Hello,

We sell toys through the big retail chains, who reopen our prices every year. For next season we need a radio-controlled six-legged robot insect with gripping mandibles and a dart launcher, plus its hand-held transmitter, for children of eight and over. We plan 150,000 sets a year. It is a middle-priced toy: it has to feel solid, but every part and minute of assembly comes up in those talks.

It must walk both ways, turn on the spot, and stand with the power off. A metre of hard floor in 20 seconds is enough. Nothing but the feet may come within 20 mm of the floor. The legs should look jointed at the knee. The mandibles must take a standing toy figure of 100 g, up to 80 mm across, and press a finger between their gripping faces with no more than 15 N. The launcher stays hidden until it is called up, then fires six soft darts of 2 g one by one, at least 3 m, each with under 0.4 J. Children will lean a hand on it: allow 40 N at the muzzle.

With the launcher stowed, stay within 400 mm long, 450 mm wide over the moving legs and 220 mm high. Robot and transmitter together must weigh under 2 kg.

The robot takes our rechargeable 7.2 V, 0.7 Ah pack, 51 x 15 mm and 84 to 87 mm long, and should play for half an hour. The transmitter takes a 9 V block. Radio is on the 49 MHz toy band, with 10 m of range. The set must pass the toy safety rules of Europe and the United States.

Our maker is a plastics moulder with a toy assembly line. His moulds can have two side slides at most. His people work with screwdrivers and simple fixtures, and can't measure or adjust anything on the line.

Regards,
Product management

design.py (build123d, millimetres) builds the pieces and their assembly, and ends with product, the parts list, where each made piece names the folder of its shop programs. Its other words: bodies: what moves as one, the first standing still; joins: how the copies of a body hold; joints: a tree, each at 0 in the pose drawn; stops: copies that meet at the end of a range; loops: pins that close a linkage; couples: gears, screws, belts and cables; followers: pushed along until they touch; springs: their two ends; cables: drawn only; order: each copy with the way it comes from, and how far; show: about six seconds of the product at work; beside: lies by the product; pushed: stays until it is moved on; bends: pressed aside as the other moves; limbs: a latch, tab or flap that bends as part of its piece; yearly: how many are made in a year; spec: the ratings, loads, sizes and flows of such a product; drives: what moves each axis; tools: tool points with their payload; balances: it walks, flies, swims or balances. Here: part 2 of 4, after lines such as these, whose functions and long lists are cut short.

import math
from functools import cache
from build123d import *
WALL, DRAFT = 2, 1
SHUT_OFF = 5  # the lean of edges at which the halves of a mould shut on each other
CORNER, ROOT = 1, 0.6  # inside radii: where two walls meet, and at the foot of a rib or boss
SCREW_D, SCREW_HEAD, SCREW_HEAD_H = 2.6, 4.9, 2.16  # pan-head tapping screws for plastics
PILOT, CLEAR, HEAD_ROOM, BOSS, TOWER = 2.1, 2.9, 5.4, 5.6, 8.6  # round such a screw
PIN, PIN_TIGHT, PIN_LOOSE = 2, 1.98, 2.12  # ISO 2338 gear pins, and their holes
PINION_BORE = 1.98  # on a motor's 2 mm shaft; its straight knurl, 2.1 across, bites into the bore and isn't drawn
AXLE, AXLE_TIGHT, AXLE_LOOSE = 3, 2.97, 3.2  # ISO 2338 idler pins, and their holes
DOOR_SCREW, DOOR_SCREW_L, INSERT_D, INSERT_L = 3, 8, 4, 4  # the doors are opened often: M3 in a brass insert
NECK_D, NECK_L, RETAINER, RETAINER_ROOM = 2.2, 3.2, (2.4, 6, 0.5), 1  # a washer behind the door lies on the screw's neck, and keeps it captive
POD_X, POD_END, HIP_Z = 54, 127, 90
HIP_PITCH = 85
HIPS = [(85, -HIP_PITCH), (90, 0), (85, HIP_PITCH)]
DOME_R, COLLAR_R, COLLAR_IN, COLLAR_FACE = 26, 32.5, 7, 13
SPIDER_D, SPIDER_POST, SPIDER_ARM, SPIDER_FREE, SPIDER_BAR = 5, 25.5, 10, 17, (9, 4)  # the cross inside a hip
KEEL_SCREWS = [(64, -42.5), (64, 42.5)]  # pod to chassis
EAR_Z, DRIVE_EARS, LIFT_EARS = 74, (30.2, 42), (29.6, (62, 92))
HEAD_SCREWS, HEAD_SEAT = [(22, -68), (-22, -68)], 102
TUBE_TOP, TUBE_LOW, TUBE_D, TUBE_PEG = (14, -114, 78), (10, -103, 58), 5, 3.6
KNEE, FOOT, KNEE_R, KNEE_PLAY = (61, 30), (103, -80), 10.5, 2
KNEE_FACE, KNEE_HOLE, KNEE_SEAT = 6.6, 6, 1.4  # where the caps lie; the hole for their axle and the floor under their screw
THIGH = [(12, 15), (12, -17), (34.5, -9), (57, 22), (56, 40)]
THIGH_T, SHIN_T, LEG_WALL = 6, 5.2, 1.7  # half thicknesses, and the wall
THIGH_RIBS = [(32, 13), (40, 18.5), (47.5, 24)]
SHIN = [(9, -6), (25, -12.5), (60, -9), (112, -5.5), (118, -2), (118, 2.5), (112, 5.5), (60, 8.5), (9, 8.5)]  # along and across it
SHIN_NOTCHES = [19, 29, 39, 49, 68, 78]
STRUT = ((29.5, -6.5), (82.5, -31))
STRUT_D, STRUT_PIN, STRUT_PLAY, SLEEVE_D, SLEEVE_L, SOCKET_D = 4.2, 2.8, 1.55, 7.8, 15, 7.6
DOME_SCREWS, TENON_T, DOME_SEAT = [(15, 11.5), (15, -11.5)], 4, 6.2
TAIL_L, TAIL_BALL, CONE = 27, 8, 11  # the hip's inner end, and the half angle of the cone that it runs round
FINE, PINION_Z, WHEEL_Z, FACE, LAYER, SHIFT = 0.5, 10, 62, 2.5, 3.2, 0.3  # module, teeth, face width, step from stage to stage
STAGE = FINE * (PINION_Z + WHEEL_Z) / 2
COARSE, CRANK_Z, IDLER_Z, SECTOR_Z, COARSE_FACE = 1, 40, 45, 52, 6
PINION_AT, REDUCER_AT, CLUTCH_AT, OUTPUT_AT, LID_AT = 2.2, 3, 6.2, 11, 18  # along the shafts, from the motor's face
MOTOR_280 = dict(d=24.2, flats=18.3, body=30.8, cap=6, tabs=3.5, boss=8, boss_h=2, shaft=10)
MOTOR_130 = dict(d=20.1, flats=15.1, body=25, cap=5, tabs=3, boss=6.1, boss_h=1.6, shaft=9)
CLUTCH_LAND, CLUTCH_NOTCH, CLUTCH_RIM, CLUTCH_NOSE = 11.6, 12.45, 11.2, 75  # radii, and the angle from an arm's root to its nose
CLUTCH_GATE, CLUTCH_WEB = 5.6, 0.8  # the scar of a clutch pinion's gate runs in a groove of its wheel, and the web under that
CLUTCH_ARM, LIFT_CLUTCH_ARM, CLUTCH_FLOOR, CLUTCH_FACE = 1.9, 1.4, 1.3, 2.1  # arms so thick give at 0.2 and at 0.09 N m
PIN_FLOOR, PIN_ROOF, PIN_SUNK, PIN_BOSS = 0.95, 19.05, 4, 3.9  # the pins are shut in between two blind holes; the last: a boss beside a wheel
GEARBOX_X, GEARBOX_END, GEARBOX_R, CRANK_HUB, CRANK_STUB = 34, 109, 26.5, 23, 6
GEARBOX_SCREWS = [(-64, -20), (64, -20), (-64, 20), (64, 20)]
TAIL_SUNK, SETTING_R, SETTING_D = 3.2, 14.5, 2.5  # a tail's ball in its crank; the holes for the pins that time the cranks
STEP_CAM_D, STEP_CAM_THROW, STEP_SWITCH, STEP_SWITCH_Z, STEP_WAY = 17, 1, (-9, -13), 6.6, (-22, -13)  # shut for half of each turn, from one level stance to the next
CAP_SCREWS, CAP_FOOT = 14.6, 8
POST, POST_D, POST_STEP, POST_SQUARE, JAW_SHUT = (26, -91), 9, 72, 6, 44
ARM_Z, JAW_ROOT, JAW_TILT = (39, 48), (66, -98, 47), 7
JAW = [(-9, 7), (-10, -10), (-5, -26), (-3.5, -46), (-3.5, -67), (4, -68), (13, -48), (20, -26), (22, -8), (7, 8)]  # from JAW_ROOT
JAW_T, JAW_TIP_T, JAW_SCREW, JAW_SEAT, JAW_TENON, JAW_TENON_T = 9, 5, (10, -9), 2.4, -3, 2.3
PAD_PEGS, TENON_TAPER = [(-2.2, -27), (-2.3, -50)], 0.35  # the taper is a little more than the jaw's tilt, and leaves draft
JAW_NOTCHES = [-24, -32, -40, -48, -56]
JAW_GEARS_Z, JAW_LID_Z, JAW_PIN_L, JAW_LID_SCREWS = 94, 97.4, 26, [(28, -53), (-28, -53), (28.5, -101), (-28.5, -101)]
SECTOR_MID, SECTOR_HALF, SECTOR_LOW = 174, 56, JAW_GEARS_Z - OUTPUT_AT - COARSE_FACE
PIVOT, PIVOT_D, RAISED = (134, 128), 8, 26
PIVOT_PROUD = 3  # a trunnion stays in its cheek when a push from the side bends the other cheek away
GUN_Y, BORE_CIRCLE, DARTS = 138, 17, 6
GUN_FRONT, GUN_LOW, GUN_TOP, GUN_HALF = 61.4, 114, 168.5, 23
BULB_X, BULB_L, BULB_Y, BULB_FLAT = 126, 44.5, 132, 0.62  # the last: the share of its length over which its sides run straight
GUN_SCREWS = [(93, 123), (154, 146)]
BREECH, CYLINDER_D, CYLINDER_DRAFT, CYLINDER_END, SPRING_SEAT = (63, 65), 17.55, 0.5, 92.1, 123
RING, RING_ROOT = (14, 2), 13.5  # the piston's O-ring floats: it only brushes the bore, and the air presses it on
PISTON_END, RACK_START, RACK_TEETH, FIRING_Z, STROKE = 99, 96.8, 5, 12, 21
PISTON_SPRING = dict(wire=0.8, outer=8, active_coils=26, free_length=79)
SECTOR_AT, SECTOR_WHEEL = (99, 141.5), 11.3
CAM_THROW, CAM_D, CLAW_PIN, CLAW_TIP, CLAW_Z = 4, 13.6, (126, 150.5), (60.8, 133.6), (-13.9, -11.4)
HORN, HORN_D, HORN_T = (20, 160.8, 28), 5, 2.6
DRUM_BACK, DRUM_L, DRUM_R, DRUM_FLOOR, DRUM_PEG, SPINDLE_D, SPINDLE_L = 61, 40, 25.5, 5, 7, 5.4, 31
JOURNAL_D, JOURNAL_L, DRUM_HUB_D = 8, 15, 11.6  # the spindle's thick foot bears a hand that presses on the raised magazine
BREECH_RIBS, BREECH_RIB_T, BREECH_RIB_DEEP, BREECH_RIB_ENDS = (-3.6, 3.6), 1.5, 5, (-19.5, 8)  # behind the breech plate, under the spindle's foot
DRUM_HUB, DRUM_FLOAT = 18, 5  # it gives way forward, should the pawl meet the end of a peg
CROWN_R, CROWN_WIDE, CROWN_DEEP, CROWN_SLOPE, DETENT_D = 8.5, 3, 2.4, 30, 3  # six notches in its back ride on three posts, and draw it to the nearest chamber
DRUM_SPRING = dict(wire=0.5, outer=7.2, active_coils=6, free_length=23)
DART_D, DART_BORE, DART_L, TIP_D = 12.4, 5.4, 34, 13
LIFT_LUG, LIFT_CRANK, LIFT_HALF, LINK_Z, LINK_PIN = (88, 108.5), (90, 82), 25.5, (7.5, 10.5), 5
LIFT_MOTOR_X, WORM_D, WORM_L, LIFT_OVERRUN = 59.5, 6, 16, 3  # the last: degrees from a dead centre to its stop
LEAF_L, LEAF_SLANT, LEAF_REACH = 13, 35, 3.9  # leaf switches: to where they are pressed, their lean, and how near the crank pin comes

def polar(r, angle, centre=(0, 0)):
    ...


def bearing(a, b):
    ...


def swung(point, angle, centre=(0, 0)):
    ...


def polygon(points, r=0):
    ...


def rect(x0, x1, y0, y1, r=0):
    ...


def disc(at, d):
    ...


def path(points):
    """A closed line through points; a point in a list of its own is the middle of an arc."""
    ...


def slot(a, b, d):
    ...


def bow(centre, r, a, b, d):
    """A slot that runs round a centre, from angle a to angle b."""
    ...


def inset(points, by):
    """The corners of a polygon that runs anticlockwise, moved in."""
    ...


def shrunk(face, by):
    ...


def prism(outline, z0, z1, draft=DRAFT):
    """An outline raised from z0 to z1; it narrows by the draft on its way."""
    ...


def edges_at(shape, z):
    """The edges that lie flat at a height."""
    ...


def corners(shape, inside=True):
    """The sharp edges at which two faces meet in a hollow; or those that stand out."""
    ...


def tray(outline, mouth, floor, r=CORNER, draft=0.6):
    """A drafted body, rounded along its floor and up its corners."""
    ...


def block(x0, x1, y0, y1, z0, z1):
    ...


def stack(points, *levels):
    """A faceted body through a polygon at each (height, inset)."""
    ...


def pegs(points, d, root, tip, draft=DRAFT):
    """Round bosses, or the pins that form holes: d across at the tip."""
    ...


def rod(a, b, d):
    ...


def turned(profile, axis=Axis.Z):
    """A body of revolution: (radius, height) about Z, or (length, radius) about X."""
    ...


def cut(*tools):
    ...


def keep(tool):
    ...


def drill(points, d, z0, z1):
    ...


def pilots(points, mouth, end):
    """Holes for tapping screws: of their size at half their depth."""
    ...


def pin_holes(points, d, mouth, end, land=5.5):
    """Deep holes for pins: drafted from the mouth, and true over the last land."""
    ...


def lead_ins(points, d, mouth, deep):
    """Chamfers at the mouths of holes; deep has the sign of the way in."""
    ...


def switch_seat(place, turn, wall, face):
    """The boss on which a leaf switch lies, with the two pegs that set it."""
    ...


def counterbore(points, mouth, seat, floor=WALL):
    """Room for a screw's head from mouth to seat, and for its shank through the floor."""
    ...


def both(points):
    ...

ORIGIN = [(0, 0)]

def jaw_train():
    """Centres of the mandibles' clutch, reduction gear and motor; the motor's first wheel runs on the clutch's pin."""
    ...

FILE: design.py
def make_mouth_tube():
    """In its own plane: X points forward, the upper end lies on the origin."""
    drop, back = math.dist((TUBE_TOP[0], TUBE_TOP[2]), (TUBE_LOW[0], TUBE_LOW[2])), TUBE_TOP[1] - TUBE_LOW[1]
    with BuildPart() as tube:
        with BuildLine() as line:
            Line((3, 0), (4.5, 0))
            CenterArc((4.5, -5.5), 5.5, 90, -90)
            CenterArc((15.5 - drop, -5.5), drop - 5.5, 0, -90)
            Line((15.5 - drop, -drop), (back + 4, -drop))
        with BuildSketch(Plane.YZ.offset(3)):
            Circle(TUBE_D / 2)
        sweep(path=line.wire())
        for x, y, gap, barb in ((0, 0, 0.8, -2.6), (back, -drop, 1.4, -5)):
            add(Pos(x, y) * turned([(barb - 2.1, 0), (gap + 4.6, 0), (gap + 4.4, 3), (gap + 3.2, 4.4), (gap + 0.8, 4.4), (gap + 0.6, TUBE_PEG / 2), (barb, TUBE_PEG / 2), (barb - 0.2, TUBE_PEG / 2 + 0.5), (barb - 2, 1.2)], Axis.X))
    return tube.part


# ---- Legs
def hip_ball(wall):
    """The dome, the hub behind it and the tail that the crank carries round; X outward."""
    r, hub = DOME_R - wall, 13 - wall
    rim = polar(r, 66 - 2.6 * wall)
    dome = [(r, 0), [polar(r, 35)], rim, (8 + wall, hub), (-7 + wall / 2, hub)]
    if wall:
        return turned([(-19 + wall / 2, 0), *dome, (-18.5 + wall / 2, 4.6 - wall)], Axis.X)
    neck = polar(TAIL_BALL / 2, 46, (-TAIL_L, 0))
    return turned([(-TAIL_L - TAIL_BALL / 2, 0), *dome, (-20.5, 3.4), neck, [(-TAIL_L, TAIL_BALL / 2)]], Axis.X)


def make_hip_dome(heads):
    """Half a hip; the half with the screws' heads faces forward."""
    with BuildPart() as half:
        add(Rot(-90, 0, 0) * hip_ball(0))
        keep(block(-40, 40, -40, 40, 0, 40))
        with BuildPart(mode=Mode.SUBTRACT):
            add(Rot(-90, 0, 0) * hip_ball(WALL))
            cut(pegs(DOME_SCREWS, TOWER - 0.4 if heads else BOSS + 0.6, 30, TENON_T), pegs(ORIGIN, SPIDER_D + 3.4, 20, 4))
        cut(pegs(ORIGIN, SPIDER_D + 0.2, 0, SPIDER_ARM + 0.7, 0.5), prism(rect(-5.7, 5.7, -20, 20), -1, SPIDER_BAR[0] / 2 + 0.2))  # the cross's arm and bar
        cut(lead_ins(ORIGIN, SPIDER_D + 0.3, SPIDER_BAR[0] / 2 + 0.2, 0.4))
        cut(thigh_tenon(-1, 0.11))
        if heads:
            counterbore(DOME_SCREWS, 30, DOME_SEAT, DOME_SEAT)
        else:
            cut(pilots(DOME_SCREWS, 0, 12))
    return half.part


def make_hip_cross():
    """Swings on its posts in the side shells; the hip lifts on its arms."""
    with BuildPart() as cross:
        for turn, long in ((90, SPIDER_POST), (0, SPIDER_ARM)):
            r = SPIDER_D / 2
            add(Rot(0, 0, turn) * turned([(-long, 0), (long, 0), (long - 0.05, r - 0.5), (long - 0.55, r), (0.55 - long, r), (0.05 - long, r - 0.5)], Axis.X))
        half, thick, end = SPIDER_BAR[0] / 2, SPIDER_BAR[1] / 2, SPIDER_FREE - 0.2
        add(prism(rect(-half, half, -end, end, 1.5), -thick, thick, 0))  # carries the legs' thrust right up to the bearings
    return cross.part


def thigh_tenon(foot, play=0):
    x, y = DOME_SCREWS[0]
    outline = [(x - 3.2, -y - 3), (x + 2.6, -y - 3), (x + 4.5, -10), (x + 14, -10), (x + 14, 10), (x + 4.5, 10), (x + 2.6, y + 3), (x - 3.2, y + 3)]
    return stack(outline, (foot, -play), (TENON_T, 0.06 - play))


def on_strut(length):
    return polar(length, bearing(*STRUT), STRUT[0])


def strut_socket(a, b):
    """The half round stub that a strut comes out of, between two lengths along it."""
    r, nose = SOCKET_D / 2, math.copysign(1, b - a)
    stub = turned([(a, 0), (b, 0), (b - 0.2 * nose, r - 1), (b - 1.2 * nose, r), (a + 0.2 * nose, r)], Axis.X)
    return Pos(*STRUT[0]) * Rot(0, 0, bearing(*STRUT)) * (Rot(-90, 0, 0) * stub & block(-99, 99, -9, 9, 0, 9))


def strut_way(a, b):
    return rod((*on_strut(a), 0), (*on_strut(b), 0), STRUT_D + 0.9)


def thigh_skin(wall):
    top, low = THIGH_T - wall, -1 * bool(wall)
    return [stack(THIGH, (low, wall), (top - 2.4 + wall / 2, wall + 0.15), (top, 2.4 + wall / 2)), prism(disc(KNEE, 2 * (KNEE_R - wall)), low, KNEE_FACE - wall, 2)]


def dome_room(more=0.25):
    return pegs(ORIGIN, 2 * (DOME_R + more), 12, -2, 0.6)


def shin_frame():
    return Pos(*KNEE) * Rot(0, 0, bearing(KNEE, FOOT))


def make_thigh_half(hand):
    with BuildPart() as half:
        add(thigh_skin(0) + [strut_socket(2, 17)])
        for k, at in enumerate(THIGH_RIBS):
            long = 8.5 - 1.5 * k
            add(Pos(*at) * Rot(0, 0, 14) * stack([(-2.8, -long), (2.8, -long), (2.8, long), (-2.8, long)], (THIGH_T - 1, 0), (THIGH_T + 2.8, 1.9)))
        cut(dome_room())
        with BuildPart(mode=Mode.SUBTRACT):
            add(thigh_skin(LEG_WALL))
            cut(dome_room(LEG_WALL + 0.4), pegs([STRUT[0]], 6, 9, 1.5))
        add(thigh_tenon(0) & dome_room(1)[0])  # clamped in the dome
        cut(shin_frame() * stack([(4, -6.2), (16, -11.4), (16, 9.4), (4, 9.4)], (-1, 0), (SHIN_T + 0.3, 0.1)) & pegs([KNEE], 2 * KNEE_R + 5, -2, 9, 0)[0])  # mouth for the shin
        cut(strut_way(4, 20), block(-2.6, 5, -2.4, 2.4, -1, 1.5).moved(Pos(*STRUT[0]) * Rot(0, 0, bearing(*STRUT))))
        cut(pegs(DOME_SCREWS, CLEAR, -1, 5, 0.6), pegs([KNEE], KNEE_HOLE, 0, 9, 0), pegs([STRUT[0]], STRUT_PIN + 0.2, 0, 3.8, 0))
        if hand < 0:
            mirror(about=Plane.XY, mode=Mode.REPLACE)
    return half.part


def shin_skin(wall):
    top, low = SHIN_T - wall, -1 * bool(wall)
    points = SHIN if not wall else [(10, -6.4), *SHIN[1:3], (112, -5.5), (112, 5.5), *SHIN[-2:-1], (10, 8.5)]
    return shin_frame() * stack(points, (low, wall), (top - 2 + wall / 2, wall + 0.12), (top, 2 + wall / 2))


def make_shin_half(hand):
    """Drawn about the hip's centre, like the thigh."""
    long, play = math.dist(*STRUT), STRUT_PLAY
    dowels = [(shin_frame() * Pos(x, 0)).position.to_tuple()[:2] for x in (24, 96)]
    with BuildPart() as half:
        add([shin_skin(0), strut_socket(long - 1, long - 15)])
        with BuildPart():  # the notched rib along the face
            add(shin_frame() * stack([(12.5, -2), (100, -1), (100, 4.6), (60, 7), (12.5, 7)], (SHIN_T - 1.4, 0), (SHIN_T + 1.8, 1.7)))
            cut([shin_frame() * stack([(x - 3.4, -9), (x + 3.4, -9), (x + 3.4, 12), (x - 3.4, 12)], (SHIN_T - 0.3, 1.5), (SHIN_T + 2, 0)) for x in SHIN_NOTCHES])
        add(shin_frame() * prism(Face(path([(0, -5.6), (10, -5.6), (10, 5.6), (0, 5.6), [(-5.6, 0)]])), 0, 4.5))  # the eye in the knee
        with BuildPart(mode=Mode.SUBTRACT):
            add(shin_skin(LEG_WALL))
            cut(prism(slot(on_strut(long), on_strut(long + play), 6.2), 9, 1.5), pegs(dowels, 4.4, 9, 0))
        cut(strut_way(long - 18, long - 3), pegs([KNEE], KNEE_HOLE, -1, 5, 0.6))
        cut(prism(slot(on_strut(long + 0.05), on_strut(long + play), STRUT_PIN + 0.2), 0, 3.8, 0), block(long - 5, long + play + 2.4, -2.4, 2.4, -1, 1.5).moved(Pos(*STRUT[0]) * Rot(0, 0, bearing(*STRUT))))
        if hand > 0:
            add(pegs(dowels, 1.9, 1, -2, 0))
        else:
            drill(dowels, 2, -1, 2.6)
            mirror(about=Plane.XY, mode=Mode.REPLACE)
    return half.part


def make_strut():
    """Along X, with a cross pin at each end; the sleeve is cored from below."""
    long = math.dist(*STRUT)
    a, b, r, collar = long / 2 - SLEEVE_L / 2 + 1, long / 2 + SLEEVE_L / 2 + 1, STRUT_D / 2, STRUT_D / 2 + 0.7
    with BuildPart() as strut:
        add(turned([(5.4, 0), (long - 6.4, 0), (long - 6.6, r), (b + 2.1, r), (b + 2, collar), (b + 0.1, collar), (b - 0.8, SLEEVE_D / 2),
                    (a + 0.8, SLEEVE_D / 2), (a - 0.1, collar), (a - 2, collar), (a - 2.1, r), (5.6, r)], Axis.X))
        add([block(-1.9, 6, -1.25, 1.25, -1.45, 1.45), block(long - 7, long + 1.9, -1.25, 1.25, -1.45, 1.45)])
        add([rod((x, -3.5, 0), (x, 3.5, 0), STRUT_PIN) for x in (0, long)])
        cut(prism(rect(a + 2, b - 2, -1.7, 1.7, 1), -6, 1.9))
    return strut.part


def make_knee_cap(axle):
    """The front cap carries the knee's axle."""
    r, long = KNEE_R - 0.3, 2 * KNEE_FACE - 0.1
    with BuildPart() as cap:
        add(turned([(0, 0), (r, 0), [(r - 0.8, 2.8)], (r - 1.9, 4.6), (6.8, 4.6), (5, 2.4), (0, 2.4)]))
        if axle:
            add(pegs(ORIGIN, BOSS, 0, -long, 0.6))
            cut(pilots(ORIGIN, -long - 1, 0.4))
        else:
            counterbore(ORIGIN, 5, KNEE_SEAT)
    return cap.part


# ---- Gears and motors
@cache
def teeth(module, count, shift=0, only=None):
    """Involute teeth of 20 degrees with a moulded gear's backlash; the first points along X. only: so many teeth of a sector."""
    pitch, slant = module * count / 2, math.radians(20)
    base, tip, root = pitch * math.cos(slant), pitch + module * (0.92 + shift), pitch - module * (1.25 - shift)
    roll = lambda r: math.tan(a := math.acos(min(base / r, 1))) - a
    half = lambda r: math.degrees((math.pi / 2 + 2 * shift * math.tan(slant) - 0.13) / count + roll(pitch) - roll(r))
    low = max(base, root)
    mid, points = (low + tip) / 2, []
    for k in range(only or count):
        a, then = 360 * k / count, 360 * (k + 1) / count if k + 1 < (only or count) else 360
        rise = [polar(low, a - half(low)), [polar(mid, a - half(mid))], polar(tip, a - half(tip)), polar(tip, a + half(tip)), [polar(mid, a + half(mid))], polar(low, a + half(low))]
        points += [polar(root, a - half(low)), *rise, polar(root, a + half(low))] if low > root else rise
        points += [[polar(root, (a + then) / 2)]] if then - a > 400 / count else []
    return Face(path(points))


def meshed(driver, count, turn, follower, its_count):
    """How a gear is turned so that its teeth lie in the gaps of the gear that drives it."""
    line = bearing(driver, follower)
    return line + 180 + 180 / its_count - (turn - line) * count / its_count


def lighten(r0, r1, z0, z1):
    cut(turned([(r0, z0), (r1, z0), (r1 - 0.3, z1), (r0 + 0.3, z1)]))


def make_motor_pinion():
    with BuildPart() as pinion:
        extrude(teeth(FINE, PINION_Z, SHIFT), 3.8, dir=(0, 0, 1))
        drill(ORIGIN, PINION_BORE, -1, 5)
        cut(lead_ins(ORIGIN, PINION_BORE, 0, 0.3))
    return pinion.part


def make_reduction_gear():
    with BuildPart() as gear:
        extrude(teeth(FINE, WHEEL_Z, -SHIFT), FACE, dir=(0, 0, 1))
        extrude(teeth(FINE, PINION_Z, SHIFT), 2 * LAYER, dir=(0, 0, 1))
        lighten(4, 12.5, -0.1, 0.9)
        drill(ORIGIN, PIN_LOOSE, -1, 8)
        cut(lead_ins(ORIGIN, PIN_LOOSE, 0, 0.4), lead_ins(ORIGIN, PIN_LOOSE, 2 * LAYER, -0.3))
    return gear.part


def make_clutch_wheel(bore):
    """The notches in its recess, with ramps of 30 degrees, drive the arms of a clutch until these give, either way."""
    turns = [CLUTCH_NOSE + 30 * k for k in range(12)]
    recess = [p for a in turns for p in (polar(CLUTCH_LAND, a - 8), polar(CLUTCH_NOTCH, a), polar(CLUTCH_LAND, a + 8), [polar(CLUTCH_LAND, a + 15)])]
    with BuildPart() as wheel:
        extrude(teeth(FINE, WHEEL_Z, -SHIFT), LAYER, dir=(0, 0, 1))
        cut(prism(Face(path(recess)), CLUTCH_FLOOR - 0.1, 4, 0))
        if bore == PIN_LOOSE:
            cut(turned([(CLUTCH_GATE - 0.9, CLUTCH_WEB), (CLUTCH_GATE + 0.9, CLUTCH_WEB), (CLUTCH_GATE + 1.5, CLUTCH_FLOOR), (CLUTCH_GATE - 1.5, CLUTCH_FLOOR)]))
        drill(ORIGIN, bore, -1, 8)
        cut(lead_ins(ORIGIN, bore, 0, 0.3))
    return wheel.part


def clutch_arms(thick):
    """Two of the four spring arms lead and two trail, so that a clutch slips alike forward and back."""
    inner, outer, end = CLUTCH_RIM - thick, CLUTCH_RIM, CLUTCH_NOSE + 7
    anchor = Face(path([polar(outer, -end), [(outer, 0)], polar(outer, end), polar(inner, end), [polar(inner, 45)], polar(inner, 10), polar(7, 13),
                        polar(7, -13), polar(inner, -10), [polar(inner, -45)], polar(inner, -end)]))
    with BuildSketch(mode=Mode.PRIVATE) as arms:
        Circle(7.4)
        add([anchor, Rot(0, 0, 180) * anchor])
        with Locations(*both([polar(CLUTCH_NOTCH - 1.2, s * CLUTCH_NOSE) for s in (1, -1)])):
            Circle(1)
    return arms.sketch


def make_clutch_pinion():
    with BuildPart() as pinion:
        extrude(clutch_arms(CLUTCH_ARM), CLUTCH_FACE, dir=(0, 0, 1))
        add(prism(teeth(COARSE, PINION_Z, SHIFT), CLUTCH_FACE, OUTPUT_AT + COARSE_FACE - CLUTCH_AT - CLUTCH_FLOOR, 0))
        drill(ORIGIN, PIN_LOOSE, -1, 10)
        cut(lead_ins(ORIGIN, PIN_LOOSE, 0, 0.4))
    return pinion.part


def make_idler_gear():
    with BuildPart() as gear:
        extrude(teeth(COARSE, IDLER_Z, -SHIFT), COARSE_FACE, dir=(0, 0, 1))
        lighten(3.8, 18.7, -0.1, 2)
        lighten(3.8, 18.7, COARSE_FACE + 0.1, COARSE_FACE - 2)
        drill(ORIGIN, AXLE_LOOSE, -1, 8)
        cut(lead_ins(ORIGIN, AXLE_LOOSE, 0, 0.4), lead_ins(ORIGIN, AXLE_LOOSE, COARSE_FACE, -0.4))
    return gear.part


CRANK_THROW = TAIL_L * math.sin(math.radians(CONE))


def tail_at(hip):
    """How far from the motor's face a hip's tail runs."""
    return hip[0] - TAIL_L * math.cos(math.radians(CONE)) - GEARBOX_X


def make_crank_gear(middle):
    """Its hub runs in the gearbox cover; the socket in the hub takes the hip's tail. The middle one carries the cam of the step switch."""
    top, socket = tail_at(HIPS[middle]) + TAIL_SUNK - OUTPUT_AT, [(CRANK_THROW, 0)]
    with BuildPart() as gear:
        extrude(Rot(0, 0, middle * 180 / CRANK_Z) * teeth(COARSE, CRANK_Z, SHIFT), COARSE_FACE, dir=(0, 0, 1))
        add(prism(disc((0, 0), CRANK_HUB), COARSE_FACE, top, 0.6))
        with BuildPart(mode=Mode.SUBTRACT):
            add(pegs(ORIGIN, CRANK_HUB - 4.4, top + 1, 2))
            cut(pegs(socket, TAIL_BALL + 4, 1, top + 2, 0.6))
        lighten(CRANK_HUB / 2 + 1, 17, COARSE_FACE + 0.1, 2)
        cut(pegs(socket, TAIL_BALL + 0.1, top, 2, 0.5), lead_ins(socket, TAIL_BALL + 0.4, top, -1))
        add(pegs(ORIGIN, CRANK_STUB, 0, -4.5, 0.6))
        if middle:
            cam, low = [(0, -STEP_CAM_THROW)], STEP_SWITCH_Z + 0.2 - OUTPUT_AT
            add(pegs(cam, STEP_CAM_D, 0, low, 0.6)[0] - pegs(cam, STEP_CAM_D - 3, low - 1, 0, 0.6)[0])
        cut(pegs(ORIGIN, 2.4, -5, -0.4))
        drill([(0, SETTING_R if middle else -SETTING_R)], SETTING_D, -1, 3)
    return gear.part


def can(size, play=0):
    r, flat = size["d"] / 2 + play, size["flats"] / 2 + play
    x = math.sqrt(r * r - flat * flat)
    return Face(path([(x, -flat), [(r, 0)], (x, flat), (-x, flat), [(-r, 0)], (-x, -flat)]))


def make_motor(size):
    with BuildPart() as motor:
        add(prism(can(size), 0, size["cap"] - size["body"], 0))
        add(prism(can(size, -0.5), size["cap"] - size["body"], -size["body"], 0))
        fillet(edges_at(motor.part, 0), CORNER)  # the can is deep-drawn
        fillet(edges_at(motor.part, -size["body"]), CORNER / 2)
        add(pegs(ORIGIN, size["boss"], -size["body"] - size["tabs"] / 2, size["boss_h"], 0))
        add([block(x - 0.2, x + 0.2, -1, 1, -size["body"] - size["tabs"], -size["body"]) for x, y in both([(size["d"] / 3, 0)])])  # terminals
        drill(ORIGIN, PIN + 0.04, -3, 3)
    return motor.part


def make_motor_shaft(size):
    with BuildPart() as shaft:
        add(pegs(ORIGIN, PIN, -2.6, size["shaft"], 0))
        chamfer(shaft.edges().group_by(Axis.Z)[-1], 0.2)
    return shaft.part


def make_worm():
    """Module 0.5, one start, right-handed; on +X its thread passes z = 0."""
    r, lead = WORM_D / 2, math.pi * FINE
    tip, root = r + 0.45, r - 0.6
    with BuildPart() as worm:
        flanks = [Edge.make_spline([Vector(*polar(tip + (root - tip) * k / 4, s * (44 + 88 * k / 4))) for k in range(5)]) for s in (1, -1)]
        section = Face(Wire([*flanks, Edge.make_three_point_arc(polar(tip, -44), (tip, 0), polar(tip, 44)), Edge.make_three_point_arc(polar(root, 132), (-root, 0), polar(root, -132))]))
        turn = Solid.extrude_linear_with_rotation(section, (0, 0, 0), (0, 0, lead), 360)
        add([Pos(0, 0, k * lead) * turn for k in range(-2, 2)])
        add(pegs(ORIGIN, 2 * root - 0.2, 2 * lead - WORM_L + 2.5, -2 * lead, 0))
        drill(ORIGIN, PINION_BORE, -20, -3.3)
    return worm.part


def make_screw(long, d=SCREW_D):
    r, head, high = d / 2, SCREW_HEAD * d / SCREW_D / 2, SCREW_HEAD_H * d / SCREW_D
    with BuildPart() as screw:
        add(turned([(0, -long), (0.2 * r, -long), (r, 0.8 * d - long), (r, 0), (head, 0), (head, 0.55 * high), (0.67 * head, high), (0, high)]))
        cut([Rot(0, 0, turn) * block(-r, r, -0.25, 0.25, high - 1.1, high + 1) for turn in (0, 90)])
    return screw.part


def make_door_screw():
    """A captive pan-head screw, M3 x 8."""
    r, neck, long = DOOR_SCREW / 2, NECK_D / 2, DOOR_SCREW_L
    with BuildPart() as screw:
        add(turned([(0, -long), (r - 0.35, -long), (r, 0.35 - long), (r, -NECK_L), (neck, -NECK_L), (neck, 0), (2.8, 0), (2.8, 1.1), (1.6, 2.4), (0, 2.4)]))
        cut([Rot(0, 0, turn) * block(-r, r, -0.3, 0.3, 1, 3) for turn in (0, 90)])
    return screw.part


def make_pin(d, long):
    with BuildPart() as pin:
        add(pegs(ORIGIN, d, 0, long, 0))
        chamfer(pin.edges().filter_by(GeomType.CIRCLE), d / 10)
    return pin.part


def make_ring(inner, outer, long):
    """A washer, an insert, a tube, or a coil spring as fitted."""
    with BuildPart() as ring:
        with BuildSketch():
            Circle(outer / 2)
            Circle(inner / 2, mode=Mode.SUBTRACT)
        extrude(amount=long)
    return ring.part


def make_o_ring(bore, cord):
    with BuildPart() as ring:
        Torus((bore + cord) / 2, cord / 2)
    return ring.part


# ---- Side gearbox: X is y, Y is z from the hips, Z is x from the motor's face
IDLERS = [(s * HIP_PITCH / 2, 0) for s in (-1, 1)]
CRANKS = [(y, 0) for x, y in HIPS]
CLUTCH = polar(COARSE * (IDLER_Z + PINION_Z) / 2, 90, IDLERS[1])
REDUCER = polar(STAGE, 200, CLUTCH)
DRIVE_MOTOR = polar(STAGE, 235, REDUCER)
CAP_EARS = [polar(CAP_SCREWS, turn, DRIVE_MOTOR) for turn in (90, 270)]


@cache
def gearbox_plan():
    end, r, hood = GEARBOX_END - GEARBOX_R, GEARBOX_R, 18.8
    rise, fall = polar(hood, 30, CLUTCH), polar(hood, 150, REDUCER)
    feet = [(x + s * (y - r) * math.tan(math.radians(30)), r) for (x, y), s in ((rise, 1), (fall, -1))]
    plan = Face(path([(-end, -r), (end, -r), [(end + r, 0)], (end, r), feet[0], rise, [polar(hood, 70, CLUTCH)], polar(hood, 110, CLUTCH),
                      polar(hood, 110, REDUCER), [polar(hood, 130, REDUCER)], fall, feet[1], (-end, r), [(-end - r, 0)]]))
    return plan.fillet_2d(CORNER, [plan.vertices().sort_by_distance(foot)[0] for foot in feet])

def make_gearbox_case():
    ears = [(s * DRIVE_EARS[1], EAR_Z - HIP_Z) for s in (1, -1)]
    with BuildPart() as case:
        add(tray(gearbox_plan(), LID_AT, 0, CORNER + 1.8))
        cut(tray(shrunk(gearbox_plan(), 1.8), LID_AT, WALL))
        add(pegs(CRANKS, CRANK_STUB + 3.6, 1, OUTPUT_AT - 0.3) + pegs(IDLERS, 6.4, 1, OUTPUT_AT - 0.3) + pegs(GEARBOX_SCREWS, BOSS, 1, LID_AT))
        add(pegs([CLUTCH], PIN_BOSS, 1, CLUTCH_AT - 0.2, 0) + pegs([REDUCER], 5, 1, REDUCER_AT - 0.2, 0))
        add(pegs(CAP_EARS, BOSS, 0.5, -CAP_FOOT) + pegs([REDUCER], 5, 0.5, -PIN_SUNK - 0.2))
        add([prism(rect(x - 4.5, x + 4.5, y, y + 2.2), 0, -7.2, 0.6) for x, y in ears])  # forked feet, screwed to the chassis
        fillet(corners(case.part), ROOT)
        add(switch_seat(STEP_SWITCH, 0, 1, STEP_SWITCH_Z))
        cut([prism(rect(x - CLEAR / 2 - 0.1, x + CLEAR / 2 + 0.1, y - 1, y + 4), -9, DRIVE_EARS[0] - GEARBOX_X + CLEAR / 2) for x, y in ears])
        cut(pegs(CRANKS, CRANK_STUB + 0.25, OUTPUT_AT, WALL, 0.6), pin_holes(IDLERS, AXLE_TIGHT, OUTPUT_AT, PIN_FLOOR, 8.5), pegs([CLUTCH], PIN_TIGHT, 12, PIN_FLOOR, 0), pegs([REDUCER], PIN_TIGHT, 12, PIN_FLOOR - PIN_SUNK, 0))
        cut(lead_ins(CRANKS, CRANK_STUB + 0.4, OUTPUT_AT - 0.3, -0.5), lead_ins(IDLERS, AXLE, OUTPUT_AT - 0.3, -0.4), lead_ins([CLUTCH], PIN, CLUTCH_AT - 0.2, -0.3), lead_ins([REDUCER], PIN, REDUCER_AT - 0.2, -0.3))
        drill([(x, -SETTING_R) for x, y in CRANKS], SETTING_D, -1, 3)
        drill([STEP_WAY], 7.5, -1, 3)  # passes the step switch's plug
        cut(pilots(GEARBOX_SCREWS, LID_AT, 5), pilots(CAP_EARS, -CAP_FOOT, 0), pegs([DRIVE_MOTOR], MOTOR_280["boss"] + 0.1, -1, 3, 0))
    return case.part


def make_gearbox_cover():
    """Its collars bear the cranks right under the hips' tails; its gussets stand on the chassis' tabs, which the pod pulls up."""
    out, reducer, reach = LID_AT + WALL, REDUCER_AT + 2 * LAYER + 0.3, KEEL_SCREWS[0][0] + 4 - GEARBOX_X
    slope = Plane.YZ * prism(polygon([(-GEARBOX_R, out), (GEARBOX_R - 6, out), (GEARBOX_R - 6, out + 1.2), (6 - GEARBOX_R, reach), (-GEARBOX_R, reach)]), -60, 60, 0)
    with BuildPart() as cover:
        add(prism(gearbox_plan(), LID_AT, out, 0))
        add([prism(rect(y + v - 0.9, y + v + 0.9, -GEARBOX_R, GEARBOX_R), out, reach, 0.6) & slope for x, y in KEEL_SCREWS for v in (-4.3, 4.3)])
        add([pegs([crank], CRANK_HUB + 3.6, out, tail_at(hip) + 1, 0.6)[0] for crank, hip in zip(CRANKS, HIPS)] + pegs([REDUCER], 5, LID_AT, reducer))
        fillet(corners(cover.part), 0.8)
        add(pegs([CLUTCH, *IDLERS], 6.4, LID_AT, LID_AT - 0.7, 0))
        add([block(x - 8, x + 8, s * (GEARBOX_R - 3.2), s * (GEARBOX_R - 1.95), LID_AT - 1.5, LID_AT) for x, s in ((-76, 1), (-76, -1), (76, 1), (76, -1))])  # register in the case
        cut([prism(disc(crank, CRANK_HUB + 0.25), LID_AT - 1, 40, 0.6) for crank in CRANKS])
        cut(pegs(IDLERS, AXLE + 0.1, 10, PIN_ROOF, 0), pin_holes([CLUTCH, REDUCER], PIN_LOOSE, 8, PIN_ROOF), pegs(GEARBOX_SCREWS, CLEAR, 10, 22, 0))
        cut(lead_ins(CRANKS, CRANK_HUB + 0.25, LID_AT, 1), lead_ins(IDLERS, AXLE + 0.1, LID_AT - 0.7, 0.3), lead_ins([CLUTCH], PIN_LOOSE, LID_AT - 0.7, 0.3), lead_ins([REDUCER], PIN_LOOSE, reducer, 0.8))
    return cover.part


def make_motor_cap():
    """Holds a 280 motor to the gearbox by its flats and its end."""
    ears, end = [polar(CAP_SCREWS, turn) for turn in (90, 270)], MOTOR_280["body"]
    with BuildPart() as cap:
        add(tray(can(MOTOR_280, 2), -CAP_FOOT, -end - 1.6, CORNER + 1.6))
        add(prism(slot(*ears, 7), -CAP_FOOT, -CAP_FOOT - WALL, 0))
        fillet(corners(cap.part), ROOT)
        cut(tray(can(MOTOR_280, 0.3), -CAP_FOOT, -end), prism(slot((-5.5, 0), (5.5, 0), 8.6), -20, -40, 0))
        drill(ears, CLEAR, -5, -12)
    return cap.part


# ---- Mandibles
def jaw_skin(wall):
    """Half a jaw: full at the heel, and thinner toward the tip."""
    low = -1 * bool(wall)
    rings = [[(*p, low) for p in inset(JAW, wall)]]
    for by, share in ((wall + 0.15, 0.45), (wall / 2 + 2.6, 1)):
        rings.append([(x, y, share * (JAW_T + (JAW_T - JAW_TIP_T) * (y - JAW[0][1]) / 75 - wall)) for x, y in inset(JAW, by)])
    return Solid.make_loft([Wire.make_polygon(ring) for ring in rings], ruled=True)


def pad_plan(play=0):
    back = [(0, -18), (2, -30), (0.8, -46), (-1, -63)]
    face = [(x - 5.2 - 1.8 * (k % 2), -17.5 - 3.3 * k) for k, x in enumerate((-7, -6, -5, -4.4, -4, -3.7, -3.5, -3.3, -3.2, -3.2, -3.2, -3.2, -3.2, -3.4))]
    return polygon(inset([*face, (-7, -64), *back[::-1]], -play))


def arm_tenon():
    x, y = JAW[0][0], JAW_TENON
    return [(x - 6, y - 4.8), (x + 7, y - 4.8), (x + 7, y - 7.2), (x + 11, y - 7.2), (x + 11, y + 7.2), (x + 7, y + 7.2), (x + 7, y + 4.8), (x - 6, y + 4.8)]


def make_jaw_half(hand):
    """The left jaw's upper half, which is the right jaw's lower one; and its mate."""
    with BuildPart() as half:
        add(jaw_skin(0))
        with BuildPart(mode=Mode.SUBTRACT):
            add(jaw_skin(LEG_WALL) & prism(rect(-20, 30, -19, 20), -1, 12))
            add(prism(polygon([(-1, -16), (-0.6, -44), (-0.6, -60), (1.5, -60), (4.4, -16)]), -1, 3.2))
            cut(pegs([JAW_SCREW], TOWER - 0.4 if hand > 0 else BOSS, 12, 0))
            walls = polygon([(-12, JAW_TENON - 6.6), (-3.8, JAW_TENON - 6.6), (-3.8, JAW_TENON - 9), (3.8, JAW_TENON - 9), (3.8, 10), (-3.8, 10), (-3.8, JAW_TENON + 6.6), (-12, JAW_TENON + 6.6)])
            cut(prism(walls, 12, 0, 0.6) - prism(rect(-7, 1, JAW_TENON - 3.8, JAW_TENON + 3.8), 0, 13))  # round the arm's tenon
        for y in JAW_NOTCHES:  # slanted gills between the ribs
            x = 2.5 + (y + 56) / 14
            cut(Pos(x, y + 4) * Rot(0, 0, -24) * stack([(0, -2.8), (24, -2.8), (24, 2.8), (0, 2.8)], (2, 0.8), (10, 0)))
        cut(stack(arm_tenon(), (-JAW_TENON_T, -TENON_TAPER - 0.03), (JAW_TENON_T, TENON_TAPER - 0.03)), prism(pad_plan(0.05), -1, 2.5, 0))
        add(pegs(PAD_PEGS, 1.8, 3, 0.1, 0))
        if hand > 0:
            counterbore([JAW_SCREW], 12, JAW_SEAT, JAW_SEAT)
        else:
            cut(pilots([JAW_SCREW], -1, 12))
            mirror(about=Plane.XY, mode=Mode.REPLACE)
    return half.part


def make_jaw_pad():
    with BuildPart() as pad:
        extrude(pad_plan(), 2.6, both=True)
        drill(PAD_PEGS, 1.8, -3, 3)
    return pad.part


def jaw_frame():
    return Pos(*JAW_ROOT) * Rot(-JAW_TILT, 0, 0)


def make_mandible_arm(hand):
    """The arm and its post, in the robot's frame."""
    low, high = ARM_Z
    end, top = (JAW_ROOT[0] + JAW[0][0] - 4.5, JAW_ROOT[1] + JAW_TENON), SECTOR_LOW
    middle = tuple((a + b) / 2 for a, b in zip(POST, end))
    with BuildPart() as arm:
        for more, height in ((0, high), (0.6, (low + high) / 2)):  # a seam runs round it
            add([prism(slot(POST, end, 11 + more), low, height), *pegs([POST], 16 + more, low, height), *pegs([middle], 14 + more, low, height)])
        cut(pegs([middle], 5, high + 1, high - 0.8, 10))
        add(Pos(*middle, high - 0.8) * turned([(0, -0.2), (1.8, -0.2), [(1.3, 0.4)], (0.5, 0.7), (0, 0.7)]))  # the rivet's head is moulded on
        cut(prism(rect(end[0] + 1.5, 90, -120, -80), low - 1, high + 1, SHUT_OFF))  # its end leans
        add(pegs([POST], POST_D, high, POST_STEP, 0.5) + pegs([POST], POST_D - 1, POST_STEP, top, 0.5))
        add(Pos(*POST) * Rot(0, 0, SECTOR_MID) * prism(rect(-POST_SQUARE / 2, POST_SQUARE / 2, -POST_SQUARE / 2, POST_SQUARE / 2, 0.7), top, top + COARSE_FACE - 0.2, 0.5))
        add(jaw_frame() * stack(arm_tenon(), (-JAW_TENON_T, TENON_TAPER), (0, 0), (JAW_TENON_T, TENON_TAPER)))  # lies wedged in a pocket of both jaw halves
        cut(prism(slot(polar(8, bearing(POST, end), POST), polar(-3.5, bearing(POST, end), end), 6.6), low - 1, high - 2.2), pegs([POST], 4.6, low - 1, POST_STEP - 2))
        cut(pilots([POST], top + COARSE_FACE, top - 3))
        if hand < 0:
            mirror(about=Plane.YZ, mode=Mode.REPLACE)
    return arm.part


def make_mandible_sector():
    """X halves it."""
    r = COARSE * SECTOR_Z / 2
    fan = [(0, 0), polar(r + 3, -SECTOR_HALF), [(r + 3, 0)], polar(r + 3, SECTOR_HALF - 2.4), polar(r - 1.8, SECTOR_HALF - 2.4), polar(r - 2.8, SECTOR_HALF)]
    with BuildPart() as sector:
        add(prism(Rot(0, 0, 90 / SECTOR_Z) * teeth(COARSE, SECTOR_Z, -SHIFT), 0, COARSE_FACE, 0))
        keep(prism(Face(path(fan)), 0, COARSE_FACE, 0))
        add(pegs(ORIGIN, 12, 0, COARSE_FACE, 0))
        cut(prism(Face(path([polar(8, 16 - SECTOR_HALF), polar(r - 3.8, 6 - SECTOR_HALF), [(r - 3.8, 0)], polar(r - 3.8, SECTOR_HALF - 6), polar(8, SECTOR_HALF - 16), [(8, 0)]])), COARSE_FACE + 1, 2))
        cut(prism(rect(-POST_SQUARE / 2 - 0.04, POST_SQUARE / 2 + 0.04, -POST_SQUARE / 2 - 0.04, POST_SQUARE / 2 + 0.04, 0.5), -1, 7, 0))
    return sector.part


def make_mandible_lid():
    """Carries the mandibles' motor, and the head shell."""
    clutch, reducer, motor = jaw_train()
    low, over = JAW_LID_Z - WALL, [z - REDUCER_AT + 0.2 for z in (JAW_LID_Z, JAW_GEARS_Z)]
    socket = Pos(*motor) * can(MOTOR_130, 1.9)
    with BuildPart() as lid:
        add(prism(polygon([(-32.5, -49), (-32.5, -103), (-26, -106), (26, -106), (32.5, -103), (32.5, -49)], 2), low, JAW_LID_Z, 0))
        add([prism(socket.fillet_2d(CORNER + 1.7, socket.vertices()), JAW_LID_Z, JAW_LID_Z + 10), *pegs(HEAD_SCREWS, BOSS, JAW_LID_Z, HEAD_SEAT)])
        fillet(corners(lid.part), CORNER)
        add(pegs([clutch], 5, low, over[0], 0) + pegs([reducer], PIN_BOSS, low, over[1], 0))
        cut(tray(Pos(*motor) * can(MOTOR_130, 0.2), JAW_LID_Z + 11, JAW_LID_Z))
        cut(pegs([motor], MOTOR_130["boss"] + 0.1, 85, 100, 0), pegs([clutch, reducer], PIN_LOOSE, 85, JAW_LID_Z - 1, 0), pegs(JAW_LID_SCREWS, CLEAR, 85, 100, 0), pilots(HEAD_SCREWS, HEAD_SEAT, low))
        cut(lead_ins([clutch], PIN_LOOSE, over[0], 0.5), lead_ins([reducer], PIN_LOOSE, over[1], 0.5))
    return lid.part


# ---- Launcher
BORE_Y = GUN_Y + BORE_CIRCLE
GUN_GEARS = [polar(STAGE, -19, SECTOR_AT), polar(STAGE, 0, polar(STAGE, -19, SECTOR_AT))]  # from the sector back to the motor
GUN_MOTOR = polar(STAGE, -19, GUN_GEARS[1])
GUN_MOTOR_Z = SECTOR_WHEEL + 0.3
CLAW_WAY, CLAW_SPAN = bearing(SECTOR_AT, CLAW_PIN), math.dist(SECTOR_AT, CLAW_PIN)
SHOT_SWITCH = polar(LEAF_L, CLAW_WAY - 90, polar(CLAW_SPAN + 2 * CAM_THROW + 3, CLAW_WAY, SECTOR_AT))  # the pawl's tail presses it once a shot


def gun_section(wall, x, top=GUN_TOP, bottom=GUN_LOW, half=GUN_HALF, slope=0.02):
    """Half the housing's section across X."""
    over, under = 0.26 * (top - bottom) - 0.7 * wall, 4.6 - wall
    y0, y1, half, low = bottom + wall, top - wall, half - wall, -1 * bool(wall)
    lean = slope * half
    points = [(y0, low), (y0 + lean, half - under), [(y0 + lean + 0.293 * under, half - 0.293 * under)], (y0 + lean + under, half),
              (y1 - lean - over, half), [(y1 - lean - 0.293 * over, half - 0.293 * over)], (y1 - lean, half - over), (y1, low)]
    return path([[(x, *p[0])] if isinstance(p, list) else (x, *p) for p in points])


@cache
def gun_skin(wall):
    """The housing, which ends in the tail's bulb."""
    front, tail = GUN_FRONT - 1 - bool(wall), []
    for s in (math.sin(math.radians(5.43 * k)) for k in range(16)):
        top, bottom = BULB_Y + (GUN_TOP - BULB_Y) * (1 - s ** 2) ** 0.5, BULB_Y + (GUN_LOW - BULB_Y) * (1 - s ** 6) ** 0.42
        tail.append(gun_section(wall, BULB_X + (BULB_L - wall * s) * s, top, bottom, max(GUN_HALF * (1 - (max(s - BULB_FLAT, 0) / (1 - BULB_FLAT)) ** 2) ** 0.65, 5)))
    return Solid.extrude(Face(gun_section(wall, front)), (BULB_X - front, 0, 0)).fuse(Solid.make_loft(tail)).solid()


def gun_mouth(x0, x1):
    """The opening within the ribs that hold the breech; its edges lean, for the mould shuts on them."""
    return Solid.extrude(Face(gun_section(3.2, x0, slope=math.tan(math.radians(SHUT_OFF)))), (x1 - x0, 0, 0))


def gun_rim(x0, x1, top=GUN_TOP + 1):
    """A rib round the inside; two of them hold the breech."""
    return prism(rect(x0, x1, GUN_LOW - 1, top), GUN_HALF, -2, 0.5) - gun_mouth(x0 - 1, x1 + 1)


def horn_plan():
    return polygon([(HORN[0] - 3, HORN[1] - 4), (GUN_FRONT + 2, HORN[1] - 6.2), (GUN_FRONT + 2, HORN[1] + 4.4), (HORN[0] - 3, HORN[1] + 3)], 0.6)


def make_launcher_housing(hand):
    """hand 1 carries the gears; -1 the motor and the pawl. Both are drawn toward +Z, and the second is then mirrored."""
    wall_z, layer = GUN_HALF - WALL, SECTOR_WHEEL + FACE + 0.3
    with BuildPart() as half:
        add([gun_skin(0), prism(rect(GUN_FRONT - 1, GUN_FRONT + 10, HORN[1] - 6.8, HORN[1] + 5), 16, GUN_HALF)])
        keep(stack([(GUN_FRONT - 0.5, 100), (BULB_X + BULB_L - 0.55, 100), (BULB_X + BULB_L - 0.55, 180), (GUN_FRONT - 0.5, 180)], (0, 0), (GUN_HALF + 1, 0.3)))
        add(prism(horn_plan(), GUN_HALF - HORN_T, GUN_HALF))  # arm that lifts a wing
        with BuildPart(mode=Mode.SUBTRACT):
            add(gun_skin(WALL))
            cut(gun_rim(GUN_FRONT - 3, BREECH[0]), gun_rim(BREECH[1], BREECH[1] + 1.8, BORE_Y))
            if hand > 0:
                cut(pegs(GUN_SCREWS, BOSS, 23, 0, 0.6), pegs([SECTOR_AT], PIN_BOSS - 0.1, 22, layer, 0.6), pegs(GUN_GEARS[:1], PIN_BOSS - 0.1, 22, layer + LAYER, 0.6), pegs(GUN_GEARS[1:], 5, 22, layer + 2 * LAYER))
                cut(pegs([(GUN_MOTOR[0] + 5.5, GUN_MOTOR[1] + s * 5) for s in (1, -1)], 3, 22, GUN_MOTOR_Z + 0.05))
            else:
                cut(pegs(GUN_SCREWS, TOWER, 23, 0, 0.6), pegs([SECTOR_AT], 6, 22, -CLAW_Z[0] + 1.6), pegs([CLAW_PIN], 5.6, 22, -CLAW_Z[0] + 0.1))
                cut(prism(Pos(*GUN_MOTOR) * can(MOTOR_130, 1.85), 23, 1, 0.6))
        add(Pos(*HORN) * turned([(0, GUN_HALF - 1 - HORN[2]), (HORN_D / 2 + 0.1, GUN_HALF - 1 - HORN[2]), (HORN_D / 2, 0), [polar(HORN_D / 2, 45)], (0, HORN_D / 2)]))
        add(pegs([PIVOT], PIVOT_D, GUN_HALF - 1, LIFT_HALF + PIVOT_PROUD, 0.6))
        cut(pegs([PIVOT], PIVOT_D - 3.6, LIFT_HALF + PIVOT_PROUD + 1, GUN_HALF))
        if hand > 0:
            add(prism(slot(LIFT_LUG, (LIFT_LUG[0], GUN_LOW - 2.7), 9), 0, LINK_Z[0] - 0.3))
            add(pegs([LIFT_LUG], LINK_PIN - 0.04, 1, LINK_Z[1] + 0.3, 0.5))
            cut(prism(slot(*[(LIFT_LUG[0] + s, GUN_LOW - 1.4) for s in (-1.2, 1.2)], 2.8), -1, LINK_Z[0] - 0.3 - WALL))
            cut(pilots(GUN_SCREWS, -1, 14), pin_holes(GUN_GEARS, PIN_LOOSE, 5, GUN_HALF - 1), pin_holes([SECTOR_AT], PIN_LOOSE, 5, 19.1), pilots([LIFT_LUG], -1, LINK_Z[1] + 1))
            cut([lead_ins([at], PIN_LOOSE, layer + k * LAYER, 0.4)[0] for k, at in enumerate([SECTOR_AT, *GUN_GEARS])], lead_ins(GUN_SCREWS, PILOT, 0, 0.4))
        else:
            add([pegs([at], 4.6, wall_z + 0.5, 0.6 - layer - (k - 2) * LAYER)[0] for k, at in enumerate(GUN_GEARS, 1)])
            add(pegs([CLAW_PIN], 3, 15, -CLAW_Z[1] - 0.15, 0) + switch_seat(SHOT_SWITCH, CLAW_WAY + 180, wall_z + 0.5, -CLAW_Z[0] + 0.5))
            back = MOTOR_130["body"] - GUN_MOTOR_Z
            cut(prism(Pos(*GUN_MOTOR) * can(MOTOR_130, 0.2), 0, back, 0.6), prism(slot(polar(5, 0, GUN_MOTOR), polar(5, 180, GUN_MOTOR), 7.5), 5, back + 5))
            cut(pin_holes([SECTOR_AT], PIN_TIGHT, 10, 21), pin_holes(GUN_GEARS, PIN_TIGHT, -15, 0.1, 6))
            cut(prism(rect(GUN_MOTOR[0] - 14, GUN_MOTOR[0] - 6, GUN_MOTOR[1] - 2.8, GUN_MOTOR[1] + 2.8), -1, back + 4.5), prism(rect(104, 118, GUN_LOW - 1, GUN_LOW + 3), -1, 6, SHUT_OFF))  # ways for the leads
            counterbore(GUN_SCREWS, 25, WALL)
            mirror(about=Plane.XY, mode=Mode.REPLACE)
    return half.part


def bore_at(x):
    return CYLINDER_D / 2 + (x - BREECH[1]) * math.tan(math.radians(CYLINDER_DRAFT))


def make_cylinder():
    """Breech plate, air cylinder and the magazine's spindle in one. Z looks forward from the plate's back; the origin lies on the magazine's axis."""
    bore, r, thick = [(0, BORE_CIRCLE)], CYLINDER_D / 2, BREECH[1] - BREECH[0]
    face, sealed, guide = BREECH[1] - DRUM_BACK, BREECH[1] - CYLINDER_END, BREECH[1] - SPRING_SEAT
    nose, tip = face + CROWN_DEEP - DETENT_D / 2 / math.cos(math.radians(CROWN_SLOPE)) - 0.02, face + SPINDLE_L
    post = turned([(0, 1), (DETENT_D / 2, 1), (DETENT_D / 2, nose), [polar(DETENT_D / 2, 45, (0, nose))], (0, nose + DETENT_D / 2)])
    flat = Plane((BREECH[1], GUN_Y, 0), x_dir=(0, 0, 1), z_dir=(-1, 0, 0))
    with BuildPart() as cylinder:
        plate = Solid.extrude(Face(gun_section(WALL + 0.1, BREECH[1])), (-thick, 0, 0))
        add([flat.to_local_coords(half) for half in (plate, plate.mirror(Plane.XY))])
        add(prism(disc(bore[0], 2 * (r + WALL + 0.2)), 0, guide, 0.5))
        add(pegs(ORIGIN, DRUM_HUB_D, 1, face - 0.4, 0) + pegs(ORIGIN, JOURNAL_D, 1, face + JOURNAL_L, 0.5))
        fillet(corners(cylinder.part).filter_by(GeomType.CIRCLE), ROOT)
        add([prism(rect(x - BREECH_RIB_T / 2, x + BREECH_RIB_T / 2, *BREECH_RIB_ENDS), 0, -BREECH_RIB_DEEP) for x in BREECH_RIBS])
        add(pegs(bore, DRUM_PEG, 1, face, 50) + pegs(ORIGIN, SPINDLE_D, 1, tip, 0.5))  # the spring presses a chamber's peg on the port's cone
        add([Pos(*polar(CROWN_R, turn)) * post for turn in (30, 150, 270)])
        cut(pegs(bore, 2 * r, guide - 1, 0, CYLINDER_DRAFT))  # polished in the line of draw
        fillet(corners(cylinder.part) & edges_at(cylinder.part, 0).filter_by(GeomType.CIRCLE), ROOT)
        cut(stack([(-20, -10), (20, -10), (20, BORE_CIRCLE - 2), (-20, BORE_CIRCLE - 2)], (sealed, 0), (guide - 1, -0.6)))  # the sector reaches the rack from below
        cut(stack([(-1.25, BORE_CIRCLE), (1.25, BORE_CIRCLE), (1.25, 40), (-1.25, 40)], (sealed - 1.3, 0), (guide - 1, -0.35)))  # guides the piston's fin
        cut(block(-GUN_HALF, CLAW_Z[1] + 0.6, -17.5, 8, -1, 3), pegs(bore, 4, -1, 5, 0.6), pilots(ORIGIN, tip, tip - 9), pegs(ORIGIN, 2.4, -1, tip - 11, 0.5))
        cut(block(GUN_HALF - WALL - 0.7, GUN_HALF, -40, 40, -1, 3))  # room for the gate's scar
    return cylinder.part


def make_spring_cap():
    """Shuts the piston's spring in, and guides it. Its top bears on the housing's roof, against the sector's thrust."""
    r = bore_at(SPRING_SEAT)
    with BuildPart() as cap:
        add(prism(Rot(0, 0, 90) * can(dict(d=2 * (GUN_TOP - WALL - BORE_Y - 0.15), flats=21)), 0, WALL, 0))
        cut(block(-12, 12, -12, -6, -1, 3))
        add([prism(bow((0, 0), r - 0.9, 10, 170, 1.6), 0, -1.5, 0), block(-1.3, 1.3, r - 1, r + 1.1, -1.5, 0)])  # pilot and key
        add(pegs(ORIGIN, 5.6, 0, -22, 0.5) + pegs(ORIGIN, 3.6, -22, -24, 26))
        cut(pegs(ORIGIN, 2.4, WALL + 1, -21, 0.5))
    return cap.part


def make_piston():
    """Along X on the bore's axis, with its rack below. The half collar at its tail runs in the cylinder's guide, and keeps the rack in mesh.
    The second tooth is shorter, so that the sector passes it and takes the first."""
    r, root, front, tooth = CYLINDER_D / 2 - 0.15, RING_ROOT / 2, BREECH[1] + 0.1, math.pi * COARSE
    line, tips = SECTOR_AT[1] + COARSE * (FIRING_Z / 2 + SHIFT) - BORE_Y, [0.6 if k == 1 else 0.9 for k in range(RACK_TEETH)]
    rack = [(RACK_START - tooth * k + s * (0.7 + 0.364 * dy), line + dy) for k, tip in enumerate(tips) for s, dy in ((1, 1.25), (1, -tip), (-1, -tip), (-1, 1.25))]
    rail = bore_at(PISTON_END - 3.6) - 0.08
    collar = turned([(PISTON_END - 4.2, 0), (PISTON_END - 0.3, 0), (PISTON_END - 0.4, rail), (PISTON_END - 3.6, rail), (PISTON_END - 4.1, rail - 0.5)], Axis.X)
    with BuildPart() as piston:
        add(Rot(90, 0, 0) * turned([(front, 0), (PISTON_END, 0), (PISTON_END - 0.2, 5.9), (front + 6.4, 5.9), (front + 6.3, r), (front + 4.6, r), (front + 4.55, root), (front + 1.95, root), (front + 1.9, r), (front + 0.3, r)], Axis.X))
        add(prism(polygon([*rack, (rack[-1][0], -4.8), (rack[0][0], -4.8)]), -2.4, 2.4, 0))
        add([block(CYLINDER_END + 1.4, PISTON_END - 0.6, 4.8, 10.6, -1.1, 1.1), Rot(180, 0, 0) * collar & block(0, 120, 0, 12, -12, 12)])
        cut(spring_bore())
    return piston.part


def spring_bore(past=1):
    return Solid.make_cone(4.15, 4.15 + (PISTON_END + past - BREECH[1] - 2.1) / 110, PISTON_END + past - BREECH[1] - 2.1, Plane.YZ.offset(BREECH[1] + 2.1))


def cam_key(play=0):
    return can(dict(d=5.6, flats=4.2), play)


def make_sector_gear():
    """Five teeth draw the piston back and let it go."""
    with BuildPart() as gear:
        add(prism(teeth(COARSE, FIRING_Z, SHIFT, RACK_TEETH), -2.4, 5, 0))
        add(pegs(ORIGIN, 14.6, SECTOR_WHEEL, 5, 2))
        add(prism(teeth(FINE, WHEEL_Z, -SHIFT), SECTOR_WHEEL, SECTOR_WHEEL + FACE, 0))
        lighten(2.6, 5.4, SECTOR_WHEEL + FACE + 0.1, 7.5)
        cut(prism(cam_key(0.05), -3, 0.7, 0))
        cut(pin_holes(ORIGIN, PIN_LOOSE, 0, SECTOR_WHEEL + FACE, 6))
    return gear.part


CAM_LAG = 140  # from the sector's first tooth to the eccentric: the magazine stands before the piston flies


def make_index_cam():
    with BuildPart() as cam:
        add(pegs([(CAM_THROW, 0)], CAM_D + 2.4, CLAW_Z[0] - 1.4, CLAW_Z[0] - 0.1, 0) + pegs([(CAM_THROW, 0)], CAM_D, CLAW_Z[0] - 0.1, CLAW_Z[1] + 0.1, 0))
        add(pegs(ORIGIN, 5.4, CLAW_Z[1], -2.5, 0.6))
        add(Rot(0, 0, -CAM_LAG) * prism(can(dict(d=5.4, flats=4.2)), -2.5, 0.5, 0))
        cut(pegs([(CAM_THROW + 1.5, 0)], 6, CLAW_Z[0] - 2, CLAW_Z[1] - 1.4, 0))
        cut(pin_holes(ORIGIN, PIN_LOOSE, 1, CLAW_Z[0] - 1.4))
    return cam.part


def make_pawl():
    """Rides on the eccentric and slides on a pin behind it, so that its finger goes in, up, out and down."""
    x, y = CLAW_TIP
    tip = [(x + 0.6, y + 0.05), (x, y - 0.6), (x, y - 2.2)]  # its bevel leads it under a peg
    guide = [polar(CLAW_SPAN + s * (CAM_THROW + 0.3), CLAW_WAY, SECTOR_AT) for s in (-1, 1)]
    with BuildPart() as pawl:
        with BuildSketch(Plane.XY.offset(CLAW_Z[0])):
            add([disc(SECTOR_AT, CAM_D + 4.2), slot(SECTOR_AT, guide[0], 4.4), slot(*guide, 6.6)])
            add(polygon([*tip, (x + 10, y - 2.2), (SECTOR_AT[0], SECTOR_AT[1] - 4), (SECTOR_AT[0], SECTOR_AT[1] + 2), (x + 10, y + 0.6)]))
            add([disc(SECTOR_AT, CAM_D + 0.2), slot(*guide, 3.2)], mode=Mode.SUBTRACT)
        extrude(amount=CLAW_Z[1] - CLAW_Z[0])
        add(prism(polygon([*tip, (x + 7, y - 2.4), (x + 7, y)]), CLAW_Z[0], -17.6, 0.6))
    return pawl.part


CHAMBERS = [polar(BORE_CIRCLE, 90 + k * 360 / DARTS) for k in range(DARTS)]


def make_magazine():
    """Z looks forward. The air enters each chamber through a hollow peg, on which the pawl pushes. The hub's rim ends its way forward."""
    floor, rim, fall = DRUM_FLOOR + WALL, SPINDLE_L - DRUM_FLOAT, 6 * math.tan(math.radians(CROWN_SLOPE))
    notch = Plane.YZ * prism(polygon([(0, CROWN_DEEP), (-6, CROWN_DEEP - fall), (6, CROWN_DEEP - fall)]), 3, 12, 0)
    with BuildPart() as drum:
        add(pegs(ORIGIN, 2 * CROWN_R + CROWN_WIDE, DRUM_FLOOR, -1, 0.6))
        cut(pegs(ORIGIN, 2 * CROWN_R - CROWN_WIDE, -2, DRUM_FLOOR, 0.6), *[Rot(0, 0, bearing((0, 0), chamber)) * notch for chamber in CHAMBERS])
        add(prism(disc((0, 0), 2 * DRUM_R + 0.6), DRUM_FLOOR, DRUM_L, 0.6))
        add(pegs(CHAMBERS, DRUM_PEG, DRUM_FLOOR, 0, 0.6) + pegs(ORIGIN, DRUM_HUB_D, DRUM_FLOOR, 0, 0.6))
        cut(pegs(CHAMBERS, DART_D - 0.2, DRUM_L, floor, 0.5), pegs([polar(21.6, k * 360 / DARTS) for k in range(DARTS)], 4.2, DRUM_L, floor, 0.5))
        cut(prism(polygon([polar(10.6, k * 360 / DARTS) for k in range(DARTS)], 1), DRUM_L, floor, 0.6) - pegs(ORIGIN, DRUM_HUB_D, 1, rim, 0.6)[0])
        cut(pegs(CHAMBERS, 4, 8, -1, 0.6), pegs(ORIGIN, SPINDLE_D + 0.4, -1, DRUM_HUB, 0.5), pegs(ORIGIN, DRUM_SPRING["outer"] + 0.5, rim + 1, DRUM_HUB, 0.5))
        cut(pegs(ORIGIN, JOURNAL_D + 0.25, -1, JOURNAL_L + 1, 0.5), lead_ins(ORIGIN, JOURNAL_D + 0.55, 0, 0.5), lead_ins(ORIGIN, SPINDLE_D + 0.45, JOURNAL_L + 1, 0.5))
    return drum.part


def make_dart_body():
    return make_ring(DART_BORE, DART_D, DART_L)


def make_spring(size, fitted):
    return make_ring(size["outer"] - 2 * size["wire"], size["outer"], fitted)


def make_piston_spring():
    return make_spring(PISTON_SPRING, SPRING_SEAT - BREECH[1] - 2.1)


def make_magazine_spring():
    return make_spring(DRUM_SPRING, SPINDLE_L - DRUM_HUB)


def make_dart_tip():
    r = TIP_D / 2
    with BuildPart() as tip:
        add(turned([(0, 7.4), (1.2, 7), (1.4, -5), (DART_BORE / 2 - 0.12, -5), (DART_BORE / 2 - 0.02, 0), (r - 0.3, 0), (r, 3.5), [polar(r, 45, (0, 3.5))], (0, 3.5 + r)]))
    return tip.part


# ---- Lift: a worm, a crank and a link raise the launcher
LUG_UP = swung(LIFT_LUG, -RAISED, PIVOT)
LIFT_THROW = (math.dist(LUG_UP, LIFT_CRANK) - math.dist(LIFT_LUG, LIFT_CRANK)) / 2
LINK_L = math.dist(LUG_UP, LIFT_CRANK) - LIFT_THROW
LIFT_GEAR = polar(STAGE, 180, LIFT_CRANK)
WORM_Y = LIFT_GEAR[1] + FINE * (WHEEL_Z / 2 - SHIFT) + WORM_D / 2
LINK_ENDS = [polar(LIFT_THROW, bearing(LIFT_CRANK, LUG_UP), LIFT_CRANK), polar(-LIFT_THROW, bearing(LIFT_CRANK, LIFT_LUG), LIFT_CRANK)]  # the crank pin, up and down
LIFT_WAY = (LIFT_GEAR[0] - 5, LIFT_GEAR[1] + 10)
LIFT_SWITCHES = [polar(-LEAF_L, s * (90 - LEAF_SLANT), polar(-LEAF_REACH, -s * LEAF_SLANT, end)) for s, end in zip((1, -1), LINK_ENDS)]
